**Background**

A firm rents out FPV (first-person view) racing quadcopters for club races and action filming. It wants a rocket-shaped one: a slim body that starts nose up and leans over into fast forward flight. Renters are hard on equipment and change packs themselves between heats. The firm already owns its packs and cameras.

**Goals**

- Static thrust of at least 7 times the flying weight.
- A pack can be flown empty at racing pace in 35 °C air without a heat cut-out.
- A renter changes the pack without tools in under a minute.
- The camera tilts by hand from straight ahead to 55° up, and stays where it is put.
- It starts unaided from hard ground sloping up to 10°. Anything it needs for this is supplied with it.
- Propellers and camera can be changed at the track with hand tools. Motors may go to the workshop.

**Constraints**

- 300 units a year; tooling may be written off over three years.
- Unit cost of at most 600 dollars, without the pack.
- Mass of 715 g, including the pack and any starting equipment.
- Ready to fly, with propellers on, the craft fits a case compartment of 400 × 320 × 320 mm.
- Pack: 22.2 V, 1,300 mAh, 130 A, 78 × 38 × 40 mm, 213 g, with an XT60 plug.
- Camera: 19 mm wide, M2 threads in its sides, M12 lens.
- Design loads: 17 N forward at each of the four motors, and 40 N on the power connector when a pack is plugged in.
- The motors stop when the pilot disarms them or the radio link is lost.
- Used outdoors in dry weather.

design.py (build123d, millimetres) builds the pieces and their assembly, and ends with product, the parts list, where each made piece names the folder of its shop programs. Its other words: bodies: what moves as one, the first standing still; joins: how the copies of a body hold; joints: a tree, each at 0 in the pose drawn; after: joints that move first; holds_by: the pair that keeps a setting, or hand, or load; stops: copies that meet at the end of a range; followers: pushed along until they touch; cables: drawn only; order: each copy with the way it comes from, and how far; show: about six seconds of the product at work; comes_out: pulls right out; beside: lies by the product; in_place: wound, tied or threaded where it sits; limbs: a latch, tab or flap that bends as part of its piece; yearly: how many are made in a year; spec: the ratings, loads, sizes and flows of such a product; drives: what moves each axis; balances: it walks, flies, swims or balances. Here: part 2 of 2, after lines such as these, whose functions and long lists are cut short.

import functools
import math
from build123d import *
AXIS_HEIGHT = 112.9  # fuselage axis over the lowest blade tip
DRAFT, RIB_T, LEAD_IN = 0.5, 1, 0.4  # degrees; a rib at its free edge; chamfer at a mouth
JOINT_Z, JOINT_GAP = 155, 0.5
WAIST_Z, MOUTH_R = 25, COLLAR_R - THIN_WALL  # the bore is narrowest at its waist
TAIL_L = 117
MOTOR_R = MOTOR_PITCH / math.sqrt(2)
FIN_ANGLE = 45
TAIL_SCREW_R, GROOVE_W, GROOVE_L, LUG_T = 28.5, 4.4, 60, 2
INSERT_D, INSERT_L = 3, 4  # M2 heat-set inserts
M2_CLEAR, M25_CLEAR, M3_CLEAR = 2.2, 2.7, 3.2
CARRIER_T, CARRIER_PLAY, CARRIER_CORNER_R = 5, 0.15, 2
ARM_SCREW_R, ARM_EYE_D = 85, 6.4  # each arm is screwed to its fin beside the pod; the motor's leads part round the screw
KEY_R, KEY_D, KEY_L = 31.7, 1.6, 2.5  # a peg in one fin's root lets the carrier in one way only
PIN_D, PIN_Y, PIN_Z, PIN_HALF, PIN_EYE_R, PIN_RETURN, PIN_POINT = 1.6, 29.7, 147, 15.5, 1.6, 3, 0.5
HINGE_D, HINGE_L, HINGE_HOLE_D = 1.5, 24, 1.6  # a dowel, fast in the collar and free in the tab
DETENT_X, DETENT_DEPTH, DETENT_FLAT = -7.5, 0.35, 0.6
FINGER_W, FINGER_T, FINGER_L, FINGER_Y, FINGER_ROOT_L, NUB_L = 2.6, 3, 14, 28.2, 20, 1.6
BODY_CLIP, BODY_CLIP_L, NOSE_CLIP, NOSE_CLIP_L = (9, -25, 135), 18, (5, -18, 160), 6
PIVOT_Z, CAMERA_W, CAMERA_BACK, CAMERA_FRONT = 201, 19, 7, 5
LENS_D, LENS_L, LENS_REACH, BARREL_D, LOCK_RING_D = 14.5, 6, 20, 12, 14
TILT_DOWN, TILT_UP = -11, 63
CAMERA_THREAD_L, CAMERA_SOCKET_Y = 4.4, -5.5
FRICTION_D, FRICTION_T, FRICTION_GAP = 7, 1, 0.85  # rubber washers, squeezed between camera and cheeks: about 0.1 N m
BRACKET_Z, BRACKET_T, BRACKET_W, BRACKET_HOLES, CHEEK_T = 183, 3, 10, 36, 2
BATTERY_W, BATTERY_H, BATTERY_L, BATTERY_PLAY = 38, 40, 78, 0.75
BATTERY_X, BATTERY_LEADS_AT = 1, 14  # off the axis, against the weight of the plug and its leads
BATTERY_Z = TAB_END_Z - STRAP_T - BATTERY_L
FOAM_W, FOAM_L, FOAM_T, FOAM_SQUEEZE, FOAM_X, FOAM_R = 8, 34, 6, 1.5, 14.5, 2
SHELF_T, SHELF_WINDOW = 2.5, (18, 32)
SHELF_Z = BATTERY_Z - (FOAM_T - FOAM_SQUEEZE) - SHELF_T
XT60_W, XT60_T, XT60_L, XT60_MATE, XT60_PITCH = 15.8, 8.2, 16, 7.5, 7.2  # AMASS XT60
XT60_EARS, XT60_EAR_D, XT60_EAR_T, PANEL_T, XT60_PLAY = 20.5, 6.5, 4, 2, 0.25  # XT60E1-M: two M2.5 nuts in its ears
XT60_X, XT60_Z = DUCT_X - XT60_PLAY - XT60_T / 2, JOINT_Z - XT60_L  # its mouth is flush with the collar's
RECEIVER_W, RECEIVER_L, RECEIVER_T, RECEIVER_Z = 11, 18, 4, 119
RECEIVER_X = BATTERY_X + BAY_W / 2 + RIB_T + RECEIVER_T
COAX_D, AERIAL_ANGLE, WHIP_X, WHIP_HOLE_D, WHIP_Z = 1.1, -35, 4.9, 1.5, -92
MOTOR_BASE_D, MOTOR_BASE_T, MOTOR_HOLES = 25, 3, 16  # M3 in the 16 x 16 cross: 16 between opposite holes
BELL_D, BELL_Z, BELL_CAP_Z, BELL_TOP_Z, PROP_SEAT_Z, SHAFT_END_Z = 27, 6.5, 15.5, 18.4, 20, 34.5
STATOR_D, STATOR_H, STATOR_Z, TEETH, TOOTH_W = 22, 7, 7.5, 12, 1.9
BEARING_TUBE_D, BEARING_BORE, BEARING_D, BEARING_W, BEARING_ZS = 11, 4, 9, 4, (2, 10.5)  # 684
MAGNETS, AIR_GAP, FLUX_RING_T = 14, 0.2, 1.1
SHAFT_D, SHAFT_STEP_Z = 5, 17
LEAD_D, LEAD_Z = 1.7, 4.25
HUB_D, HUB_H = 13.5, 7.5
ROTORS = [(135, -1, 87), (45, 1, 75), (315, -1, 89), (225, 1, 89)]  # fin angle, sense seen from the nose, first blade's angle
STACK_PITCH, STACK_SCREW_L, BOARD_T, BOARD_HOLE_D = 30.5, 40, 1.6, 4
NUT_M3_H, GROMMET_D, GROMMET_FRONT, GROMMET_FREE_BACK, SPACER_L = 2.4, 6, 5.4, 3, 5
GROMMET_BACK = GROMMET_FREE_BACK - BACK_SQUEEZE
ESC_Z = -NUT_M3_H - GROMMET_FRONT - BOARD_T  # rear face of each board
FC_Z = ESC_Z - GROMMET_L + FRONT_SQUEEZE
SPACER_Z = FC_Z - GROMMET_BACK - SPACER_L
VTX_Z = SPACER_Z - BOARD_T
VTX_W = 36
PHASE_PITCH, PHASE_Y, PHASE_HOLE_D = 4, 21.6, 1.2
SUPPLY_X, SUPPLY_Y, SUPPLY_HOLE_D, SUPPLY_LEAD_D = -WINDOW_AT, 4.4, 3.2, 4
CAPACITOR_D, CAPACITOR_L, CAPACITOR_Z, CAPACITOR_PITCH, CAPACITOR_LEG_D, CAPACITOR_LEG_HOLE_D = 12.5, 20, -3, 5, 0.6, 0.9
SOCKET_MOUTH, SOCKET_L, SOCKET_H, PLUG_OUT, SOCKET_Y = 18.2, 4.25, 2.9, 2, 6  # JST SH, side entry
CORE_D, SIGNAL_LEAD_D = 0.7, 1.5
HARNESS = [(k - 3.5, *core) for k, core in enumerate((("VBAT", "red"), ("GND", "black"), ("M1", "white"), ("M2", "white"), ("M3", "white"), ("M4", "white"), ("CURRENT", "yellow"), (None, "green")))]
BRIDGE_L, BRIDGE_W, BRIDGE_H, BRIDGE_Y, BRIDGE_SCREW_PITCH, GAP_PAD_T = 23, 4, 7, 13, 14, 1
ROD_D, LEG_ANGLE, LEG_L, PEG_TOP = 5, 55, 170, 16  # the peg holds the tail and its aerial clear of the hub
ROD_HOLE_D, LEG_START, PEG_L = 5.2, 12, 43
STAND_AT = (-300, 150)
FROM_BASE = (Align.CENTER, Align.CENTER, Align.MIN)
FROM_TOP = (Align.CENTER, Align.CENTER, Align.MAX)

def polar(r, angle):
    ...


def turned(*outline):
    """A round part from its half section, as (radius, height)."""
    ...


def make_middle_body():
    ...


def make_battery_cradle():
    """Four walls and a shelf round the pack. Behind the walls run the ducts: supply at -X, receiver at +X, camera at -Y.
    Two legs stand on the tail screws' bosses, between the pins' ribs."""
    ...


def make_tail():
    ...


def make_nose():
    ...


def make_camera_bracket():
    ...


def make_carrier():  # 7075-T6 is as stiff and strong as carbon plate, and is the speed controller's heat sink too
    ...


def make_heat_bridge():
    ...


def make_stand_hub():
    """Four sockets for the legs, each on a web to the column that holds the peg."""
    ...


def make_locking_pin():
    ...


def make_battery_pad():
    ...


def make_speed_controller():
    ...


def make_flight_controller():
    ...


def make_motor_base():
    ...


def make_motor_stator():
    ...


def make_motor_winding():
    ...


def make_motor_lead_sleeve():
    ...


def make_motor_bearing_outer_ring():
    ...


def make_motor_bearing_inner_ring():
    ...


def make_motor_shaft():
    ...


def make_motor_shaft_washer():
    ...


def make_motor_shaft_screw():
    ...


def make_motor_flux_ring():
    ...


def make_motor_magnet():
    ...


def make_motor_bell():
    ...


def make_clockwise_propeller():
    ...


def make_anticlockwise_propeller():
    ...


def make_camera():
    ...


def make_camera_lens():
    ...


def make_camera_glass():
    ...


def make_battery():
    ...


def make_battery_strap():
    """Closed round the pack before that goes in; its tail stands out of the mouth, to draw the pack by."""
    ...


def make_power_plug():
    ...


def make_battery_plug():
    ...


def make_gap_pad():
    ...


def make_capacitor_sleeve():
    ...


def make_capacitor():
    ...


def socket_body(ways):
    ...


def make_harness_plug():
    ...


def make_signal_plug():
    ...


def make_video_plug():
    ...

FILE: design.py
def make_video_transmitter():
    with BuildPart() as board:
        with BuildSketch():
            RectangleRounded(VTX_W, VTX_W, (VTX_W - STACK_PITCH) / 2)
        extrude(amount=BOARD_T)
        with Locations(*STACK_HOLES):
            Hole(M3_CLEAR / 2)
        with Locations((0, -2, BOARD_T)):
            Box(20, 16, 1.8, align=FROM_BASE)  # screened radio stage
        with Locations((14.5, 0, 0)):
            Cylinder(1.5, 2.5, align=FROM_TOP)  # aerial socket
    return board.part


def make_transmitter_heat_sink():
    with BuildPart() as sink:
        Box(22, 22, 1.5, align=FROM_TOP)
        with GridLocations(0, 3, 1, 8):
            Box(22, 1, 5, align=FROM_TOP)
    return sink.part


def make_receiver():
    with BuildPart() as receiver:
        Box(RECEIVER_T, RECEIVER_W, RECEIVER_L, align=(Align.MAX, Align.CENTER, Align.MIN))
        fillet(receiver.edges().filter_by(Axis.Z), 1)
        with Locations(RECEIVER_SOCKET):
            add(socket_body(4), mode=Mode.SUBTRACT)
    return receiver.part


def make_receiver_aerial():
    foot = (RECEIVER_X - RECEIVER_T / 2, -3, RECEIVER_Z + RECEIVER_L)
    way = Vector(17, -5, -38).normalized()
    with BuildPart() as aerial:
        with BuildLine() as coax:
            line = Spline(foot, (*polar(26.5, -22), 147), (*polar(31.5, AERIAL_ANGLE), JOINT_Z - 1.3), (*polar(37, AERIAL_ANGLE + 1), 149.5), (41, -25, 130), (51, -28, 108), tangents=((0, 0, 1), way))
        with BuildSketch(Plane(foot)):
            Circle(COAX_D / 2)
        sweep(path=coax.wire())
        with Locations(Plane(line @ 1, z_dir=way)):
            add(turned((0, -0.5), (1.4, -0.5), (1.4, 3), (2.4, 4), (2.4, 16), (1.6, 17), (1.6, 20), (0.4, 20), (0.4, 28), (0, 28)))  # sleeve and whip
    return aerial.part


def make_video_aerial():
    with BuildPart() as aerial:
        with BuildLine(Plane.XZ) as whip:
            straight = Line((0, WHIP_Z), (0, 3 - TAIL_L))
            bend = JernArc(straight @ 1, straight % 1, 4, 36)
            Line(bend @ 1, bend @ 1 + (bend % 1) * 13)
        with BuildSketch(Plane.XY.offset(WHIP_Z)):
            Circle(COAX_D / 2)
        sweep(path=whip.wire())
    return aerial.part


# Bought: the stand's rods

def make_stand_leg():
    return turned((0, 0), (ROD_D / 2 - LEAD_IN, 0), (ROD_D / 2, LEAD_IN), (ROD_D / 2, LEG_L), (0, LEG_L))


def make_stand_peg():
    r = ROD_D / 2
    return turned((0, 0), (r - LEAD_IN, 0), (r, LEAD_IN), (r, PEG_L - 3 * LEAD_IN), (r - 2 * LEAD_IN, PEG_L), (0, PEG_L))


# Standard parts

def cap_screw(d, length, head_d, key):
    with BuildPart() as screw:
        Cylinder(head_d / 2, d, align=FROM_BASE)
        chamfer(screw.edges().group_by(Axis.Z)[-1], d / 10)
        Cylinder(d / 2, length, align=FROM_TOP)
        chamfer(screw.edges().group_by(Axis.Z)[0], d * 0.12)
        with BuildSketch(Plane.XY.offset(d)):
            RegularPolygon(key / 2, 6, major_radius=False)
        extrude(amount=-0.55 * d, mode=Mode.SUBTRACT)
    return screw.part


def make_tail_screw():
    return cap_screw(2, 12, 3.8, 1.5)


def make_arm_screw():
    return cap_screw(2, 10, 3.8, 1.5)


def make_bridge_screw():
    return cap_screw(2, 10, 3.8, 1.5)


def make_plug_screw():
    return cap_screw(2.5, 6, 4.5, 2)


def make_bracket_screw():
    return cap_screw(2, 8, 3.8, 1.5)


def make_camera_screw():
    return cap_screw(2, 6, 3.8, 1.5)


def make_stack_screw():
    with BuildPart() as screw:
        add(turned((0, -STACK_SCREW_L), (1.15, -STACK_SCREW_L), (1.5, 0.35 - STACK_SCREW_L), (1.5, 0), (2.8, 0), (2.8, 1.1), (2.4, 1.8), (1.6, 2.4), (0, 2.4)))
        with BuildSketch(Plane.XY.offset(2.4)):
            Rectangle(2.9, 0.6)
            Rectangle(0.6, 2.9)
        extrude(amount=-1.4, mode=Mode.SUBTRACT)
    return screw.part


def make_hinge_pin():
    r = HINGE_D / 2
    return turned((0, 0), (r - 0.15, 0), (r, 0.15), (r, HINGE_L - 0.15), (r - 0.15, HINGE_L), (0, HINGE_L))


def make_friction_washer():
    return turned((1, 0), (FRICTION_D / 2, 0), (FRICTION_D / 2, FRICTION_T), (1, FRICTION_T))


def make_motor_screw():
    with BuildPart() as screw:
        add(turned((0, -8), (1.15, -8), (1.5, -7.65), (1.5, 0), (2.85, 0), (2.85, 0.3), (2.4, 0.9), (1.3, 1.65), (0, 1.65)))
        with BuildSketch(Plane.XY.offset(1.65)):
            RegularPolygon(1, 6, major_radius=False)
        extrude(amount=-1.1, mode=Mode.SUBTRACT)
    return screw.part


def nut(d, flats, height, collar=0):
    with BuildPart() as body:
        with BuildSketch():
            RegularPolygon(flats / 2, 6, major_radius=False)
        extrude(amount=height)
        add(turned((0, 0), (flats / 2, 0), (flats * 0.6, flats * 0.07), (flats * 0.6, height - flats * 0.07), (flats / 2, height), (0, height)), mode=Mode.INTERSECT)
        if collar:
            add(turned((0, height), (flats * 0.47, height), (flats * 0.47, height + collar - 0.5), (flats * 0.4, height + collar), (0, height + collar)))
        Hole(d / 2)
    return body.part


def make_stack_nut():
    return nut(3, 5.5, NUT_M3_H)


def make_stack_lock_nut():
    return nut(3, 5.5, NUT_M3_H, 1.6)


def make_propeller_nut():
    return nut(5, 8, 4.7, 1.5)


def make_insert():
    return turned((1, -INSERT_L), (INSERT_D / 2, -INSERT_L), (INSERT_D / 2, 0), (1, 0))


def make_grommet():
    bore, neck, rim = 1.5, BOARD_HOLE_D / 2, GROMMET_D / 2
    return turned((bore, -GROMMET_BACK), (rim - 0.5, -GROMMET_BACK), (rim, -GROMMET_BACK + 1), (rim, 0), (neck, 0), (neck, BOARD_T), (rim, BOARD_T), (rim, BOARD_T + GROMMET_FRONT), (bore, BOARD_T + GROMMET_FRONT))


def make_spacer():
    return turned((1.6, 0), (3, 0), (3, SPACER_L), (1.6, SPACER_L))


# Hole patterns
MOTOR_AXES = [polar(MOTOR_R, angle) for angle, _, _ in ROTORS]
MOTOR_SCREWS = [(x + dx, y + dy) for x, y in MOTOR_AXES for dx, dy in (polar(MOTOR_HOLES / 2, 90 * k) for k in range(4))]
TAIL_SCREWS = [polar(TAIL_SCREW_R, 90 * k) for k in range(4)]
ARM_SCREWS = [polar(ARM_SCREW_R, angle) for angle, _, _ in ROTORS]
BRIDGE_SCREWS = [(sx * BRIDGE_SCREW_PITCH / 2, sy * BRIDGE_Y) for sy in (-1, 1) for sx in (-1, 1)]
KEY_HOLE = polar(KEY_R, FIN_ANGLE)
STACK_HOLES = [(sx * STACK_PITCH / 2, sy * STACK_PITCH / 2) for sx, sy in ((-1, 1), (1, 1), (1, -1), (-1, -1))]
PHASE_PADS = [(math.copysign(PHASE_PITCH * (k + 0.5), x), math.copysign(PHASE_Y, y)) for x, y in MOTOR_AXES for k in range(3)]
SUPPLY_PADS = [(SUPPLY_X, SUPPLY_Y), (SUPPLY_X, -SUPPLY_Y)]  # plus, minus
CAPACITOR_LEGS = [(0, CAPACITOR_PITCH / 2), (0, -CAPACITOR_PITCH / 2)]

# Places: the craft lies level, its nose toward -y and its locking pin on top
CRAFT = Pos(0, 0, AXIS_HEIGHT) * Location(Plane.XZ)
AFT = Rot(180, 0, 0)
MOTORS = [CRAFT * Pos(*polar(MOTOR_R, angle)) * Rot(0, 0, angle) * AFT for angle, _, _ in ROTORS]
PROPELLERS = [CRAFT * Pos(*polar(MOTOR_R, angle), -PROP_SEAT_Z) * Rot(0, 0, blade) for angle, _, blade in ROTORS]
CAMERA = CRAFT * Pos(0, 0, PIVOT_Z)
CAMERA_SOCKET = Location(Plane((0, CAMERA_SOCKET_Y - SOCKET_H / 2, -CAMERA_BACK), x_dir=(0, 0, -1), z_dir=(0, 1, 0)))
RECEIVER_SOCKET = Location(Plane((-(RECEIVER_T + SOCKET_H) / 2, 0, 0), x_dir=(0, 0, -1), z_dir=(1, 0, 0)))
XT60 = CRAFT * Pos(XT60_X, 0, XT60_Z)
LEGS = [Rot(0, 0, FIN_ANGLE + 90 * k) * Rot(0, 180 - LEG_ANGLE, 0) for k in range(4)]
STAND = Pos(*STAND_AT, polar(LEG_START + LEG_L, LEG_ANGLE)[0] + polar(ROD_D / 2, LEG_ANGLE)[1])  # on the floor beside the craft


def at(x, y, z):
    return CRAFT * Pos(x, y, z)


if __name__ == "__main__":
    motor_base, motor_stator, motor_winding, lead_sleeve = make_motor_base(), make_motor_stator(), make_motor_winding(), make_motor_lead_sleeve()
    outer_ring, inner_ring, shaft = make_motor_bearing_outer_ring(), make_motor_bearing_inner_ring(), make_motor_shaft()
    shaft_washer, shaft_screw, flux_ring, magnet, bell = make_motor_shaft_washer(), make_motor_shaft_screw(), make_motor_flux_ring(), make_motor_magnet(), make_motor_bell()
    clockwise, anticlockwise, propeller_nut, motor_screw = make_clockwise_propeller(), make_anticlockwise_propeller(), make_propeller_nut(), make_motor_screw()
    stack_screw, stack_nut, lock_nut, grommet, spacer = make_stack_screw(), make_stack_nut(), make_stack_lock_nut(), make_grommet(), make_spacer()
    harness_plug, signal_plug, video_plug, pad, friction_washer = make_harness_plug(), make_signal_plug(), make_video_plug(), make_battery_pad(), make_friction_washer()
    insert, tail_screw, arm_screw, bracket_screw, camera_screw = make_insert(), make_tail_screw(), make_arm_screw(), make_bracket_screw(), make_camera_screw()
    heat_bridge, gap_pad, bridge_screw, plug_screw, stand_leg = make_heat_bridge(), make_gap_pad(), make_bridge_screw(), make_plug_screw(), make_stand_leg()
    assembly = Compound(children=[
        CRAFT * make_middle_body(),  # Middle body-1
        CRAFT * make_tail(),  # Tail-1
        CRAFT * make_nose(),  # Nose-1
        CRAFT * make_carrier(),  # Carrier-1
        CRAFT * make_battery_cradle(),  # Battery cradle-1
        at(0, 0, BRACKET_Z) * make_camera_bracket(),  # Camera bracket-1
        at(0, PIN_Y, PIN_Z) * Rot(140, 0, 0) * make_locking_pin(),  # Locking pin-1
        at(-HINGE_L / 2, -PIN_Y, PIN_Z) * Rot(0, 90, 0) * make_hinge_pin(),  # Hinge pin-1
        *[at(BATTERY_X + side * FOAM_X, 0, SHELF_Z + SHELF_T) * pad for side in (-1, 1)],  # Battery pad
        at(0, 0, ESC_Z) * make_speed_controller(),  # Speed controller-1
        at(0, 0, FC_Z) * make_flight_controller(),  # Flight controller-1
        *[place * motor_base for place in MOTORS],  # Motor base
        *[place * motor_stator for place in MOTORS],  # Motor stator
        *[place * motor_winding for place in MOTORS],  # Motor winding
        *[place * lead_sleeve for place in MOTORS],  # Motor lead sleeve
        *[place * Pos(0, 0, z) * outer_ring for place in MOTORS for z in BEARING_ZS],  # Motor bearing outer ring
        *[place * Pos(0, 0, z) * inner_ring for place in MOTORS for z in BEARING_ZS],  # Motor bearing inner ring
        *[place * shaft for place in MOTORS],  # Motor shaft
        *[place * shaft_washer for place in MOTORS],  # Motor shaft washer
        *[place * shaft_screw for place in MOTORS],  # Motor shaft screw
        *[place * bell for place in MOTORS],  # Motor bell
        *[place * flux_ring for place in MOTORS],  # Motor flux ring
        *[place * Rot(0, 0, 360 * k / MAGNETS) * magnet for place in MOTORS for k in range(MAGNETS)],  # Motor magnet
        *[at(x, y, CARRIER_T) * motor_screw for x, y in MOTOR_SCREWS],  # Motor screw
        *[place * clockwise for place in PROPELLERS[0::2]],  # Clockwise propeller
        *[place * anticlockwise for place in PROPELLERS[1::2]],  # Anticlockwise propeller
        *[place * Pos(0, 0, PROP_SEAT_Z + HUB_H) * propeller_nut for place in MOTORS],  # Propeller nut
        *[at(x, y, CARRIER_T) * stack_screw for x, y in STACK_HOLES],  # Stack screw
        *[at(x, y, 0) * AFT * stack_nut for x, y in STACK_HOLES],  # Stack nut
        *[at(x, y, z) * grommet for z in (ESC_Z, FC_Z) for x, y in STACK_HOLES],  # Grommet
        *[at(x, y, SPACER_Z) * spacer for x, y in STACK_HOLES],  # Spacer
        *[at(x, y, VTX_Z) * AFT * lock_nut for x, y in STACK_HOLES],  # Stack lock nut
        *[at(0, side * BRIDGE_Y, 0) * heat_bridge for side in (-1, 1)],  # Heat bridge
        *[at(0, side * BRIDGE_Y, -BRIDGE_H) * gap_pad for side in (-1, 1)],  # Gap pad
        *[at(x, y, CARRIER_T) * bridge_screw for x, y in BRIDGE_SCREWS],  # Bridge screw
        at(0, 0, CAPACITOR_Z) * make_capacitor(),  # Capacitor-1
        CRAFT * make_capacitor_sleeve(),  # Capacitor sleeve-1
        at(SOCKET_MOUTH, 0, ESC_Z) * AFT * harness_plug,  # Harness plug-1
        at(SOCKET_MOUTH, 0, FC_Z + BOARD_T) * harness_plug,  # Harness plug-2
        at(SOCKET_MOUTH, SOCKET_Y, FC_Z) * AFT * signal_plug,  # Receiver plug-1
        at(SOCKET_MOUTH, -SOCKET_Y, FC_Z) * AFT * signal_plug,  # Camera plug-1
        at(0, SOCKET_MOUTH, FC_Z) * Rot(0, 0, 90) * AFT * video_plug,  # Video plug-1
        at(0, VTX_W / 2, SPACER_Z) * Rot(0, 0, 90) * video_plug,  # Video plug-2
        at(0, 0, VTX_Z) * make_video_transmitter(),  # Video transmitter-1
        at(0, 0, VTX_Z) * make_transmitter_heat_sink(),  # Transmitter heat sink-1
        at(WHIP_X, 0, 0) * make_video_aerial(),  # Video aerial-1
        at(RECEIVER_X, 0, RECEIVER_Z) * make_receiver(),  # Receiver-1
        at(RECEIVER_X, 0, RECEIVER_Z) * RECEIVER_SOCKET * signal_plug,  # Receiver plug-2
        CRAFT * make_receiver_aerial(),  # Receiver aerial-1
        at(BATTERY_X, 0, BATTERY_Z) * make_battery(),  # Battery-1
        at(BATTERY_X, 0, BATTERY_Z) * make_battery_strap(),  # Battery strap-1
        XT60 * make_power_plug(),  # Power plug-1
        *[XT60 * Pos(0, side * XT60_EARS / 2, XT60_L) * plug_screw for side in (-1, 1)],  # Plug screw
        XT60 * Pos(0, 0, XT60_L - XT60_MATE) * make_battery_plug(),  # Battery plug-1
        CAMERA * make_camera(),  # Camera-1
        CAMERA * CAMERA_SOCKET * signal_plug,  # Camera plug-2
        CAMERA * make_camera_lens(),  # Camera lens-1
        CAMERA * make_camera_glass(),  # Camera glass-1
        *[CAMERA * Rot(0, side * 90, 0) * Pos(0, 0, CAMERA_W / 2 + CHEEK_T + FRICTION_GAP) * camera_screw for side in (-1, 1)],  # Camera screw
        *[CAMERA * Rot(0, side * 90, 0) * Pos(0, 0, CAMERA_W / 2) * friction_washer for side in (-1, 1)],  # Friction washer
        *[at(side * BRACKET_HOLES / 2, 0, BRACKET_Z) * AFT * bracket_screw for side in (-1, 1)],  # Bracket screw
        *[at(x, y, -LUG_T) * AFT * tail_screw for x, y in TAIL_SCREWS],  # Tail screw
        *[at(x, y, 0) * AFT * arm_screw for x, y in ARM_SCREWS],  # Arm screw
        *[at(x, y, CARRIER_T) * AFT * insert for x, y in TAIL_SCREWS + ARM_SCREWS],  # Insert
        *[at(side * BRACKET_HOLES / 2, 0, BRACKET_Z + BRACKET_T) * AFT * insert for side in (-1, 1)],  # Insert
        STAND * make_stand_hub(),  # Stand hub-1
        *[STAND * leg * Pos(0, 0, LEG_START) * stand_leg for leg in LEGS],  # Stand leg
        STAND * Pos(0, 0, PEG_TOP - PEG_L) * make_stand_peg(),  # Stand peg-1
    ])


def point(x, y, z):
    """From the shells' frame to the product's."""
    return [round(x, 2), round(-z, 2), round(y + AXIS_HEIGHT, 2)]


def cable(d, finish, *stations):
    """Stations: (place, heading) on the frame, or (place, heading, body)."""
    return {"d": d, "finish": finish, "through": [[body[0] if body else "frame", point(*place), [heading[0], -heading[2], heading[1]]] for place, heading, *body in stations]}


def copies(name, first, last=None):
    return [f"{name}-{n}" for n in range(first, (last or first) + 1)]

def patch_screw(length):
    """A dry patch locks it. Tightened to 0.06 N m."""
    return {"bought": f"socket cap screw M2 x {length} to ISO 4762, with nylon thread-lock patch", "material": "steel", "finish": "blackened steel", "grams": round(0.15 + 0.02 * length, 2),
            "threads": [{"male": True, "d": 2, "pitch": 0.4, "from": [0, 0, 0], "to": [0, 0, -length]}]}


def motor_fixed(n):
    return [f"Motor {part}-{n}" for part in ("base", "stator", "winding", "lead sleeve")] + copies("Motor bearing outer ring", 2 * n - 1, 2 * n)


def motor_turning(n):
    return ([f"Motor {part}-{n}" for part in ("bell", "flux ring", "shaft", "shaft washer", "shaft screw")]
            + copies("Motor bearing inner ring", 2 * n - 1, 2 * n) + copies("Motor magnet", MAGNETS * (n - 1) + 1, MAGNETS * n))


def motor_lead(rotor, phase):
    """From the motor, past the arm's screw with room for its key, along the back of the arm, round the stack screw and down into its pad."""
    (x, y), (pad_x, pad_y) = MOTOR_AXES[rotor], PHASE_PADS[3 * rotor + phase]
    sx, sy, aside, run_z = math.copysign(1, x), math.copysign(1, y), (1 - phase) * (LEAD_D + 0.1), -1.6
    inward, top = (-sx, -sy, 0), ESC_Z + BOARD_T
    parted, parted_z = ((3, -2.2), (2.8, -3.9), (-3, -2.2))[phase]

    def on_arm(r, z, aside=aside):
        return sx * (r - aside) / math.sqrt(2), sy * (r + aside) / math.sqrt(2), z

    return cable(LEAD_D, "black silicone", (on_arm(MOTOR_R - BELL_D / 2, -LEAD_Z), inward), (on_arm(ARM_SCREW_R, parted_z, parted), inward), (on_arm(74, run_z), inward), (on_arm(33, run_z), inward),
                 ((sx * (abs(pad_x) + 6.5), pad_y + sy * aside, run_z), (-sx, 0, 0)), ((pad_x, pad_y, top), (0, 0, -1)))


def supply_leads(side, finish):
    """From the battery to its plug; and from the power plug down its duct, with a bow of slack, through the carrier to the speed controller."""
    y, front, mated = side * XT60_PITCH / 2, BATTERY_Z + BATTERY_L, XT60_Z + 2 * XT60_L - XT60_MATE
    to_plug = [((BATTERY_X + BATTERY_LEADS_AT, y, front), FORE), ((BATTERY_X + 6, y, mated + 2), (-0.7, 0, 0.7)), ((XT60_X + 13, y, mated + 13), (-1, 0, 0)), ((XT60_X, y, mated), BACK)]
    to_board = [((XT60_X, y, XT60_Z), BACK), ((XT60_X, y, SHELF_Z), BACK), ((SUPPLY_X + 4, side * 10, SHELF_Z / 2), BACK),
                ((SUPPLY_X, side * SUPPLY_Y, CARRIER_T), BACK), ((SUPPLY_X, side * SUPPLY_Y, ESC_Z + BOARD_T), BACK)]
    return [cable(SUPPLY_LEAD_D, finish, *run) for run in (to_plug, to_board)]


def spare_turn(r, z, drop, angles):
    """Slack: part of a turn round the fuselage axis, which falls by drop at each station."""
    return [((*polar(r, angle), z - k * drop), (*[round(v, 3) for v in polar(1, angle + 90)], round(-drop / (r * math.pi / 2), 2))) for k, angle in enumerate(angles)]


def to_the_front(side):
    """From a socket on the flight controller, past the boards and the carrier, into the middle body."""
    z = FC_Z - SOCKET_H / 2
    return [((SOCKET_MOUTH + PLUG_OUT, side * SOCKET_Y, z), (1, 0, 0)), ((25.7, side * (SOCKET_Y + 1), z + 5.5), (0, side * 0.2, 1)), ((25.8, side * 11, 0), FORE), ((25.8, side * 11, CARRIER_T + 1), FORE)]


def receiver_core(aside, finish):
    """One of four, side by side, up the duct beside the battery."""
    run = [*to_the_front(1), ((26, 6, SHELF_Z), FORE), ((RECEIVER_X - RECEIVER_T / 2, 0, RECEIVER_Z - PLUG_OUT), FORE)]
    return cable(CORE_D, finish, *[((x, y + aside, z), heading) for (x, y, z), heading in run])


def camera_lead():
    """Up the duct under the battery, through a clip on each side of the hinge, and round a loop of slack in the nose to the camera's socket."""
    in_body = [((*BODY_CLIP[:2], z), FORE) for z in (SHELF_Z - 2, BODY_CLIP[2], BODY_CLIP[2] + BODY_CLIP_L)]
    clip_end = NOSE_CLIP[2] + NOSE_CLIP_L
    in_nose = [(NOSE_CLIP, FORE), ((*NOSE_CLIP[:2], clip_end), FORE), ((11, -19, clip_end + 10), (1, 0, 0)), ((18, -16, clip_end + 2), BACK),
               ((13, -12, clip_end - 6), (-1, 0.4, 0)), ((7, -10, clip_end + 3), FORE), ((4, -9, BRACKET_Z + 3), (-0.4, 0.4, 1))]
    return cable(SIGNAL_LEAD_D, "grey silicone", *to_the_front(-1), *in_body, *[(*station, "nose") for station in in_nose],
                 ((0, CAMERA_SOCKET_Y, PIVOT_Z - CAMERA_BACK - PLUG_OUT), FORE, "camera"))


def jumper(first, second, outward, finish):
    """One core of a short harness, in a half loop from plug to plug."""
    reach = abs(first[2] - second[2]) / 2 + 0.2
    middle = [(a + b) / 2 + reach * o for a, b, o in zip(first, second, outward)]
    return cable(CORE_D, finish, (first, outward), (middle, BACK), (second, [-o for o in outward]))


FORE, BACK = (0, 0, 1), (0, 0, -1)
FROM_NOSE, FROM_TAIL = [0, -1, 0], [0, 1, 0]
PLUG_END = SOCKET_MOUTH + PLUG_OUT
CORE_COLOURS = ("red", "black", "yellow", "green")
VIDEO_COLOURS = (*CORE_COLOURS, "brown")
MOTOR = "brushless outrunner motor 2207, 1950 KV, 40 A, shaft M5"
FPV_CAMERA = "FPV micro camera 19 mm, 5 V 1 W, with M12 lens"
PACK = "lithium polymer battery pack 6S 22.2 V 1300 mAh 100C with balance plug"
TRANSMITTER = "video transmitter 5.8 GHz 800 mW, 9 V 4 W, 30.5 mm pattern, with heat sink"
RECEIVER = "radio receiver 2.4 GHz, 5 V 0.5 W, sleeved, with sleeve aerial"
SIGNAL_PLUG = {"bought": "JST SH 4-way keyed plug in its board socket", "material": "nylon", "finish": "white plastic", "grams": 0.2}
SHELL = {"material": "PC-ABS", "finish": "#2a2a2d plastic"}
CARBON_ROD = {"material": "carbon fibre", "finish": "#2a2a2d plastic"}
PROPELLER = {"material": "PC", "finish": "#ffa000 plastic", "grams": 4.6}
PROPELLER_COPIES = ["Clockwise propeller-1", "Anticlockwise propeller-1", "Clockwise propeller-2", "Anticlockwise propeller-2"]
CAMERA_COPIES = ["Camera-1", "Camera lens-1", "Camera glass-1"]
STAND_RODS = ["Stand peg-1", *copies("Stand leg", 1, 4)]
PIN_PULL = 45
NOSE_OPEN = 120
ROTOR_NUMBERS = range(1, 5)

product = {
    "name": "Racing quadcopter",
    "yearly": 300,  # with the tools spread over three years, moulding the shells costs no more than filament printing, and under half of sintering
    "pieces": {
        "Middle body": {"folder": "middle_body", **SHELL},
        "Tail": {"folder": "tail", **SHELL},
        "Nose": {"folder": "nose", **SHELL},
        "Carrier": {"folder": "carrier", "material": "aluminium 7075-T6", "finish": "black anodised"},
        "Heat bridge": {"folder": "heat_bridge", "material": "aluminium 6061-T6", "finish": "aluminium",
                        "threads": [{"male": False, "d": 2, "pitch": 0.4, "from": [side * BRIDGE_SCREW_PITCH / 2, 0, 0], "to": [side * BRIDGE_SCREW_PITCH / 2, 0, -BRIDGE_H]} for side in (-1, 1)]},
        "Battery cradle": {"folder": "battery_cradle", "material": "PA12", "finish": "black plastic"},
        "Stand hub": {"folder": "stand_hub", "material": "PA12", "finish": "#2a2a2d plastic"},
        "Camera bracket": {"folder": "camera_bracket", "material": "PA12", "finish": "black plastic"},
        "Locking pin": {"folder": "locking_pin", "material": "phosphor bronze", "finish": "phosphor bronze"},
        "Battery pad": {"folder": "battery_pad", "material": "foam", "finish": "dark grey foam"},
        "Speed controller": {"folder": "speed_controller", "material": "FR4", "finish": "purple plastic"},
        "Flight controller": {"folder": "flight_controller", "material": "FR4", "finish": "purple plastic"},
        "Motor base": {"bought": MOTOR, "material": "aluminium 7075", "finish": "#59636b paint", "grams": 3.6,
                       "threads": [{"male": False, "d": 3, "pitch": 0.5, "from": [*polar(MOTOR_HOLES / 2, 45 + 90 * k), 0], "to": [*polar(MOTOR_HOLES / 2, 45 + 90 * k), MOTOR_BASE_T]} for k in range(4)]},
        "Motor stator": {"bought": MOTOR, "material": "electrical steel", "finish": "steel", "grams": 7.2},
        "Motor winding": {"bought": MOTOR, "material": "copper", "finish": "#8a3d1c paint", "grams": 5.6},
        "Motor lead sleeve": {"bought": MOTOR, "material": "polyolefin", "finish": "black plastic", "grams": 0.3},
        "Motor bearing outer ring": {"bought": MOTOR, "material": "bearing steel", "finish": "steel", "grams": 0.7},
        "Motor bearing inner ring": {"bought": MOTOR, "material": "bearing steel", "finish": "steel", "grams": 0.3},
        "Motor shaft": {"bought": MOTOR, "material": "titanium", "finish": "steel", "grams": 2.4,
                        "threads": [{"male": True, "d": SHAFT_D, "pitch": 0.8, "from": [0, 0, PROP_SEAT_Z + 3], "to": [0, 0, SHAFT_END_Z]}]},
        "Motor shaft washer": {"bought": MOTOR, "material": "brass", "finish": "brass", "grams": 0.07},
        "Motor shaft screw": {"bought": MOTOR, "material": "steel", "finish": "blackened steel", "grams": 0.2},
        "Motor bell": {"bought": MOTOR, "material": "aluminium 7075", "finish": "#55585c paint", "grams": 2.6},
        "Motor flux ring": {"bought": MOTOR, "material": "steel", "finish": "#151515 paint", "grams": 6.3},
        "Motor magnet": {"bought": MOTOR, "material": "neodymium", "finish": "nickel", "grams": 0.27},
        "Motor screw": {"bought": "ISO7380 M3x8", "finish": "blackened steel"},
        "Clockwise propeller": {"bought": "three-blade propeller 5.5 x 5.2 inch, bore 5, clockwise", **PROPELLER},
        "Anticlockwise propeller": {"bought": "three-blade propeller 5.5 x 5.2 inch, bore 5, anticlockwise", **PROPELLER},
        "Propeller nut": {"bought": "ISO7040 M5"},
        "Stack screw": {"bought": "pan head machine screw M3 x 40, cross recess, fully threaded", "material": "steel", "finish": "blackened steel", "grams": 2,
                        "threads": [{"male": True, "d": 3, "pitch": 0.5, "from": [0, 0, 0], "to": [0, 0, -STACK_SCREW_L]}]},
        "Stack nut": {"bought": "ISO4032 M3"},
        "Stack lock nut": {"bought": "ISO10511 M3"},
        "Grommet": {"bought": "silicone damping grommet M3 x 10 for a 4 mm board hole", "material": "silicone", "finish": "blue silicone", "grams": 0.2},
        "Spacer": {"bought": "round spacer M3 x 5, bore 3.2, outside 6, nylon", "material": "nylon", "finish": "black plastic", "grams": 0.1},
        "Capacitor": {"bought": "electrolytic capacitor 1000 uF 35 V low ESR, 12.5 x 20", "material": "aluminium", "finish": "black plastic", "grams": 3.5},
        "Capacitor sleeve": {"bought": "silicone tube 12 x 15, cut 5 long", "material": "silicone", "finish": "white silicone", "grams": 0.4},
        "Harness plug": {"bought": "JST SH 8-way keyed plug in its board socket", "material": "nylon", "finish": "white plastic", "grams": 0.3},
        "Receiver plug": SIGNAL_PLUG,
        "Camera plug": SIGNAL_PLUG,
        "Video plug": {**SIGNAL_PLUG, "bought": "JST SH 5-way keyed plug in its board socket"},  # it carries 9 V, so it differs from the 5 V plugs
        "Video transmitter": {"bought": TRANSMITTER, "material": "FR4", "finish": "#1d3b2a plastic", "grams": 6},
        "Transmitter heat sink": {"bought": TRANSMITTER, "material": "aluminium", "finish": "red anodised", "grams": 3.6},
        "Video aerial": {"bought": "whip aerial 5.8 GHz on 1.13 mm coaxial cable", "material": "copper", "finish": "black plastic", "grams": 0.15},
        "Receiver": {"bought": RECEIVER, "material": "FR4", "finish": "black plastic", "grams": 1.5},
        "Receiver aerial": {"bought": RECEIVER, "material": "copper", "finish": "black plastic", "grams": 1.2},
        "Battery": {"bought": PACK, "material": "lithium polymer", "finish": "#3b4a63 plastic", "grams": 213},
        "Battery strap": {"bought": "hook-and-loop battery strap 20 x 300", "material": "fabric", "finish": "red fabric", "grams": 5},
        "Power plug": {"bought": "XT60E1-M panel plug, male, 60 A, 180 A in bursts", "material": "nylon", "finish": "yellow plastic", "grams": 4.5,
                       "threads": [{"male": False, "d": 2.5, "pitch": 0.45, "from": [0, side * XT60_EARS / 2, XT60_L - PANEL_T], "to": [0, side * XT60_EARS / 2, XT60_L - PANEL_T - XT60_EAR_T]} for side in (-1, 1)]},
        "Plug screw": {"bought": "ISO4762 M2.5x6", "finish": "blackened steel"},
        "Gap pad": {"bought": "thermal gap pad 1 mm, 6 W/mK, cut 23 x 4", "material": "silicone", "finish": "grey silicone", "grams": 0.3},
        "Stand leg": {"bought": f"carbon-fibre rod {ROD_D} mm, cut {LEG_L} long", **CARBON_ROD, "grams": 5.2},
        "Stand peg": {"bought": f"carbon-fibre rod {ROD_D} mm, cut {PEG_L} long", **CARBON_ROD, "grams": 1.3},
        "Battery plug": {"bought": "XT60 plug, female, 60 A, 180 A in bursts", "material": "nylon", "finish": "yellow plastic", "grams": 3.5},
        "Camera": {"bought": FPV_CAMERA, "material": "ABS", "finish": "black plastic", "grams": 5,
                   "threads": [{"male": False, "d": 2, "pitch": 0.4, "from": [side * CAMERA_W / 2, 0, 0], "to": [side * (CAMERA_W / 2 - CAMERA_THREAD_L), 0, 0]} for side in (-1, 1)]
                   + [{"male": False, "d": BARREL_D, "pitch": 0.5, "from": [0, 0, CAMERA_FRONT + 3], "to": [0, 0, 2]}]},
        "Camera lens": {"bought": FPV_CAMERA, "material": "aluminium", "finish": "#1c1c1e paint", "grams": 3.5,
                        "threads": [{"male": True, "d": BARREL_D, "pitch": 0.5, "from": [0, 0, CAMERA_FRONT + 3], "to": [0, 0, 2]}]},
        "Camera glass": {"bought": FPV_CAMERA, "material": "glass", "finish": "#20242e plastic", "grams": 0.4},
        "Camera screw": patch_screw(6),
        "Friction washer": {"bought": "rubber washer 2 x 7 x 1, NBR 70 Shore A", "material": "rubber", "finish": "black rubber", "grams": 0.04},
        "Hinge pin": {"bought": f"ISO2338 {HINGE_D}x{HINGE_L}"},
        "Bracket screw": patch_screw(8),
        "Tail screw": patch_screw(12),
        "Arm screw": patch_screw(10),
        "Bridge screw": patch_screw(10),
        "Insert": {"bought": "INSERT M2x4"},
    },
    "bodies": {
        "frame": ["Middle body-1"],
        **{f"rotor {n}": motor_turning(n) + [PROPELLER_COPIES[n - 1], f"Propeller nut-{n}"] for n in ROTOR_NUMBERS},
        "nose": ["Nose-1", "Camera bracket-1", *copies("Bracket screw", 1, 2), *copies("Insert", 9, 10)],
        "camera": CAMERA_COPIES + ["Camera plug-2"] + copies("Camera screw", 1, 2) + copies("Friction washer", 1, 2),
        "locking pin": ["Locking pin-1"],
    },
    "joins": [
        *[[insert, "Middle body-1", "press"] for insert in copies("Insert", 1, 8)],  # knurled, and set with a hot tip
        *[[insert, "Nose-1", "press"] for insert in copies("Insert", 9, 10)],  # knurled, and set with a hot tip
        ["Battery cradle-1", "Middle body-1", "glue"],  # epoxy, along the edges of its walls and panel
        *[[pad, "Battery cradle-1", "glue"] for pad in copies("Battery pad", 1, 2)],
        ["Hinge pin-1", "Middle body-1", "glue"],  # one drop, so that a punch drives it out when the nose is changed
        *[[screw, f"Motor base-{k // 4 + 1}", "glue"] for k, screw in enumerate(copies("Motor screw", 1, 16))],  # removable thread locker
        *[[f"Stack nut-{n}", f"Stack screw-{n}", "glue"] for n in range(1, 5)],  # removable thread locker
        *[[screw, "Camera-1", "glue"] for screw in copies("Camera screw", 1, 2)],  # their thread-lock patch
        ["Camera glass-1", "Camera lens-1", "glue"],
        ["Receiver-1", "Battery cradle-1", "glue"],  # double-sided tape
        ["Battery plug-1", "Power plug-1", "press"],  # plugged in: its sprung contacts hold it, and a hand pulls it
        ["Video aerial-1", "Tail-1", "glue"],
        ["Battery strap-1", "Battery-1", "tie"],  # closed by hook and loop
        *[[f"Gap pad-{n}", f"Heat bridge-{n}", "glue"] for n in (1, 2)],  # by its tacky face
        *[[rod, "Stand hub-1", "glue"] for rod in STAND_RODS],
        ["Capacitor-1", "Speed controller-1", "solder"],
        *[["Capacitor sleeve-1", part, "press"] for part in ("Capacitor-1", "Carrier-1")],
        # The socket is soldered and the plug comes out of it; each pair is drawn as one piece
        ["Harness plug-1", "Speed controller-1", "solder"],
        *[[plug, "Flight controller-1", "solder"] for plug in ("Harness plug-2", "Receiver plug-1", "Camera plug-1", "Video plug-1")],
        ["Video plug-2", "Video transmitter-1", "solder"],
        ["Receiver plug-2", "Receiver-1", "solder"],
        ["Camera plug-2", "Camera-1", "solder"],
    ],
    "joints": [
        *[{"name": f"rotor {n}", "type": "hinge", "on": "frame", "moves": f"rotor {n}", "at": point(*MOTOR_AXES[n - 1], -STATOR_Z), "axis": [0, -ROTORS[n - 1][1], 0]}
          for n in ROTOR_NUMBERS],
        {"name": "locking pin", "type": "slide", "on": "frame", "moves": "locking pin", "at": point(0, PIN_Y, PIN_Z), "axis": [-1, 0, 0], "range": [0, PIN_PULL],
         "comes_out": True, "holds_by": ["Locking pin-1", "Battery cradle-1"]},
        {"name": "nose", "type": "hinge", "on": "frame", "moves": "nose", "at": point(0, -PIN_Y, PIN_Z), "axis": [1, 0, 0], "range": [0, NOSE_OPEN],
         "after": {"locking pin": PIN_PULL}, "holds_by": ["Locking pin-1", "Nose-1"]},
        {"name": "camera tilt", "type": "hinge", "on": "nose", "moves": "camera", "at": point(0, 0, PIVOT_Z), "axis": [-1, 0, 0], "range": [TILT_DOWN, TILT_UP],
         "holds_by": ["Friction washer-1", "Camera bracket-1"]},
    ],
    "limbs": [{"name": "detent", "of": "Battery cradle-1", "at": point(DETENT_X, FINGER_Y - FINGER_T / 2, PIN_Z - FINGER_L), "axis": [1, 0, 0], "range": [0, 2],
               "box": [[DETENT_X - FINGER_W / 2 - 0.1, FINGER_Y - FINGER_T - 0.1, PIN_Z - FINGER_L + 0.1], [DETENT_X + FINGER_W / 2 + 0.1, PIN_Y - 0.2, PIN_Z + NUB_L]]}],
    "followers": [{"joint": "detent", "between": ["detent", "Locking pin-1"], "toward": -1}],
    "stops": [
        {"joint": "nose", "at": NOSE_OPEN, "between": ["Nose-1", "Middle body-1"]},  # bears about 15 N at the tip
        {"joint": "camera tilt", "at": TILT_DOWN, "between": ["Camera lens-1", "Nose-1"]},
        {"joint": "camera tilt", "at": TILT_UP, "between": ["Camera lens-1", "Nose-1"]},
    ],
    # 4.9 mN m an ampere: 25 A for a whole pack, 40 A for seconds. The speed controller gives a motor 17.5 V at most:
    # that is 40 A, 25,000 rpm and 16 N at a standstill, and 30,000 rpm in fast flight, which unloads the propeller; 1.8 N hovers
    "drives": [{"joint": f"rotor {n}", "by": [f"Motor stator-{n}", f"Motor flux ring-{n}"], "rated": 0.12, "peak": 0.195, "speed": 180000, "brake": False} for n in ROTOR_NUMBERS],
    "balances": True,  # it flies; it starts nose up from the stand's peg, with the video aerial between two legs
    "beside": ["Stand hub-1", *STAND_RODS],
    # Rails
    #   22.2 V: battery > XT60 (the only isolator) > 12 AWG leads > speed controller, with the capacitor and a 26 V suppressor across it
    #   The bridges step the voltage down, so the pack gives 60 A at 25 A a motor and 126 A at 40 A a motor. The four processors read the shunts
    #   and hold the pack to its 130 A, and to the plug's 60 A after ten seconds of that
    #   As on all such racers there is no main fuse and no protection board: the flight controller measures the pack and warns the pilot
    #   10 V and 3.3 V on the speed controller: its gate drivers and processors
    #   22.2 V, 0.4 A: 1 A fuse on the speed controller > harness > flight controller, which makes 9 V 1 A (transmitter), 5 V 1 A (camera, receiver) and 3.3 V (processor, sensors)
    #   USB feeds the 3.3 V regulator only; two diodes keep it apart from the 5 V rail
    # Motors 1 to 4: one bridge of the speed controller each, three 20 AWG leads, 40 A at the peak; position from the induced voltage, braking by the bridge
    # Throttle signals and current: the eight-way harness, one core spare. Gyro and barometer: on the flight controller
    # Camera: four-core lead to the flight controller's overlay chip, and on by the five-core video harness to the transmitter and its aerial
    # Stop: the pilot's arming switch, or loss of signal, by the receiver's four-core lead; the bridges are then switched off
    # The four cores to the camera run in one sleeve
    "cables": [
        *[motor_lead(rotor, phase) for rotor in range(4) for phase in range(3)],
        *supply_leads(1, "red silicone"),
        *supply_leads(-1, "black silicone"),
        *[jumper((PLUG_END, y, ESC_Z - SOCKET_H / 2), (PLUG_END, y, FC_Z + BOARD_T + SOCKET_H / 2), (1, 0, 0), f"{colour} silicone") for y, _, colour in HARNESS],
        *[jumper((k - 2, PLUG_END, FC_Z - SOCKET_H / 2), (k - 2, VTX_W / 2 + PLUG_OUT, SPACER_Z + SOCKET_H / 2), (0, 1, 0), f"{colour} silicone")
          for k, colour in enumerate(VIDEO_COLOURS)],
        *[receiver_core(1.5 - k, f"{colour} silicone") for k, colour in enumerate(CORE_COLOURS)],
        camera_lead(),
        cable(COAX_D, "black plastic", ((14.5, 0, VTX_Z - 2.5), BACK), *spare_turn(13, VTX_Z - 16, 6, (90, 180, 270, 360)), ((WHIP_X, 0, WHIP_Z), BACK)),
    ],
    "order": [
        {"put": ["Middle body-1"]},
        {"put": copies("Insert", 1, 8), "from": FROM_TAIL, "travel": 15},
        {"group": "cradle", "steps": [
            {"put": ["Battery cradle-1"]},
            {"put": copies("Battery pad", 1, 2), "from": FROM_NOSE, "travel": 100},
            {"group": "receiver", "steps": [
                {"put": ["Receiver-1", "Receiver aerial-1"]},
                {"put": ["Receiver plug-2"], "from": FROM_TAIL, "travel": 10}]},
            {"put": ["@receiver"], "from": [1, 0, 0], "travel": 15}]},
        {"put": ["@cradle"], "from": FROM_NOSE, "travel": 140},
        # The power plug is soldered to the power unit's leads on the bench and goes in ahead of it: past the tail screw's boss, and up its duct
        {"put": ["Power plug-1"], "path": [[0, XT60_Z - WAIST_Z - 8, 0], [10, 0, 0], [0, 55, 0]]},
        {"group": "power unit", "steps": [
            {"put": ["Carrier-1"]},
            *[{"put": motor_fixed(n) + motor_turning(n), "from": FROM_TAIL, "travel": 15} for n in ROTOR_NUMBERS],
            {"put": copies("Motor screw", 1, 16), "from": FROM_NOSE, "travel": 15},
            {"put": ["Capacitor sleeve-1"], "from": FROM_NOSE, "travel": 10},
            {"put": copies("Heat bridge", 1, 2), "from": FROM_TAIL, "travel": 10},
            {"put": copies("Bridge screw", 1, 4), "from": FROM_NOSE, "travel": 15},
            {"put": copies("Gap pad", 1, 2), "from": FROM_TAIL, "travel": 10},
            {"put": copies("Stack screw", 1, 4), "from": FROM_NOSE, "travel": 50},
            {"put": copies("Stack nut", 1, 4), "from": FROM_TAIL, "travel": 45},
            {"group": "speed controller", "steps": [
                {"put": ["Speed controller-1"]},
                {"put": ["Harness plug-1"], "from": FROM_TAIL, "travel": 10},
                {"put": ["Capacitor-1"], "from": FROM_NOSE, "travel": 15},
                {"put": copies("Grommet", 1, 4), "from": FROM_NOSE, "travel": 12}]},
            {"put": ["@speed controller"], "from": FROM_TAIL, "travel": 60},
            {"group": "flight controller", "steps": [
                {"put": ["Flight controller-1"]},
                {"put": ["Harness plug-2"], "from": FROM_NOSE, "travel": 10},
                {"put": ["Receiver plug-1", "Camera plug-1", "Video plug-1"], "from": FROM_TAIL, "travel": 10},
                {"put": copies("Grommet", 5, 8), "from": FROM_NOSE, "travel": 12}]},
            {"put": ["@flight controller"], "from": FROM_TAIL, "travel": 35},
            {"put": copies("Spacer", 1, 4), "from": FROM_TAIL, "travel": 20},
            {"group": "transmitter", "steps": [
                {"put": ["Video transmitter-1", "Transmitter heat sink-1"]},
                {"put": ["Video plug-2"], "from": FROM_NOSE, "travel": 10}]},
            {"put": ["@transmitter"], "from": FROM_TAIL, "travel": 20},
            {"put": copies("Stack lock nut", 1, 4), "from": FROM_TAIL, "travel": 15}]},
        {"put": ["@power unit"], "from": FROM_TAIL, "travel": 30},
        {"put": copies("Arm screw", 1, 4), "from": FROM_TAIL, "travel": 40},
        {"put": copies("Plug screw", 1, 2), "from": FROM_NOSE, "travel": 15},
        {"group": "tail", "steps": [
            {"put": ["Tail-1"]},
            {"put": ["Video aerial-1"], "from": FROM_TAIL, "travel": 35}]},
        {"put": ["@tail"], "from": FROM_TAIL, "travel": 50},
        {"put": copies("Tail screw", 1, 4), "from": FROM_TAIL, "travel": 125},
        {"group": "pack", "steps": [
            {"put": ["Battery-1"]},
            {"put": ["Battery strap-1"], "in_place": "tied"}]},
        {"put": ["@pack"], "from": FROM_NOSE, "travel": 100},
        {"put": ["Battery plug-1"], "from": FROM_NOSE, "travel": 45},
        {"group": "nose", "steps": [
            {"put": ["Nose-1"]},
            {"put": copies("Insert", 9, 10), "from": FROM_TAIL, "travel": 50},
            {"group": "camera", "steps": [
                {"put": CAMERA_COPIES},
                {"put": ["Camera plug-2"], "from": FROM_TAIL, "travel": 10},  # the lead's slack reaches out of the mouth
                *[{"put": [f"Friction washer-{n}"], "from": [side, 0, 0], "travel": 10} for n, side in ((1, -1), (2, 1))],
                {"put": ["Camera bracket-1"], "from": FROM_TAIL, "travel": 20},
                *[{"put": [f"Camera screw-{n}"], "from": [side, 0, 0], "travel": 18} for n, side in ((1, -1), (2, 1))]]},
            {"put": ["@camera"], "from": FROM_TAIL, "travel": 85},
            {"put": copies("Bracket screw", 1, 2), "from": FROM_TAIL, "travel": 50}]},
        {"put": ["@nose"], "from": FROM_NOSE, "travel": 25},
        {"put": ["Hinge pin-1", "Locking pin-1"], "from": [-1, 0, 0], "travel": 50},
        {"put": PROPELLER_COPIES, "from": FROM_TAIL, "travel": 105},
        {"put": copies("Propeller nut", 1, 4), "from": FROM_TAIL, "travel": 15},
        {"group": "stand", "steps": [
            {"put": ["Stand hub-1"]},
            {"put": ["Stand peg-1"], "from": [0, 0, 1], "travel": 35},
            *[{"put": [f"Stand leg-{n}"], "from": [round(v, 4) for v in Plane(leg).z_dir], "travel": 45} for n, leg in enumerate(LEGS, 1)]]},
        {"put": ["@stand"], "from": [0, 0, 1], "travel": 20},
    ],
    "show": [
        {"move": {"camera tilt": 45}, "seconds": 1},  # by hand
        {"move": {f"rotor {n}": 720 for n in ROTOR_NUMBERS}, "seconds": 1.5},
        {"move": {f"rotor {n}": 4320 for n in ROTOR_NUMBERS}, "seconds": 3, "steady": True},
        {"move": {"camera tilt": 0}, "seconds": 1},
    ],
    "spec": {
        "grams": 715,
        "volts": 22.2,
        "loads": [{"on": f"Motor base-{n}", "newtons": 17, "way": FROM_NOSE, "at": point(*MOTOR_AXES[n - 1], 0)} for n in ROTOR_NUMBERS]
                 + [{"on": "Power plug-1", "newtons": 40, "way": FROM_TAIL, "at": point(XT60_X, 0, JOINT_Z)}],
    },
}
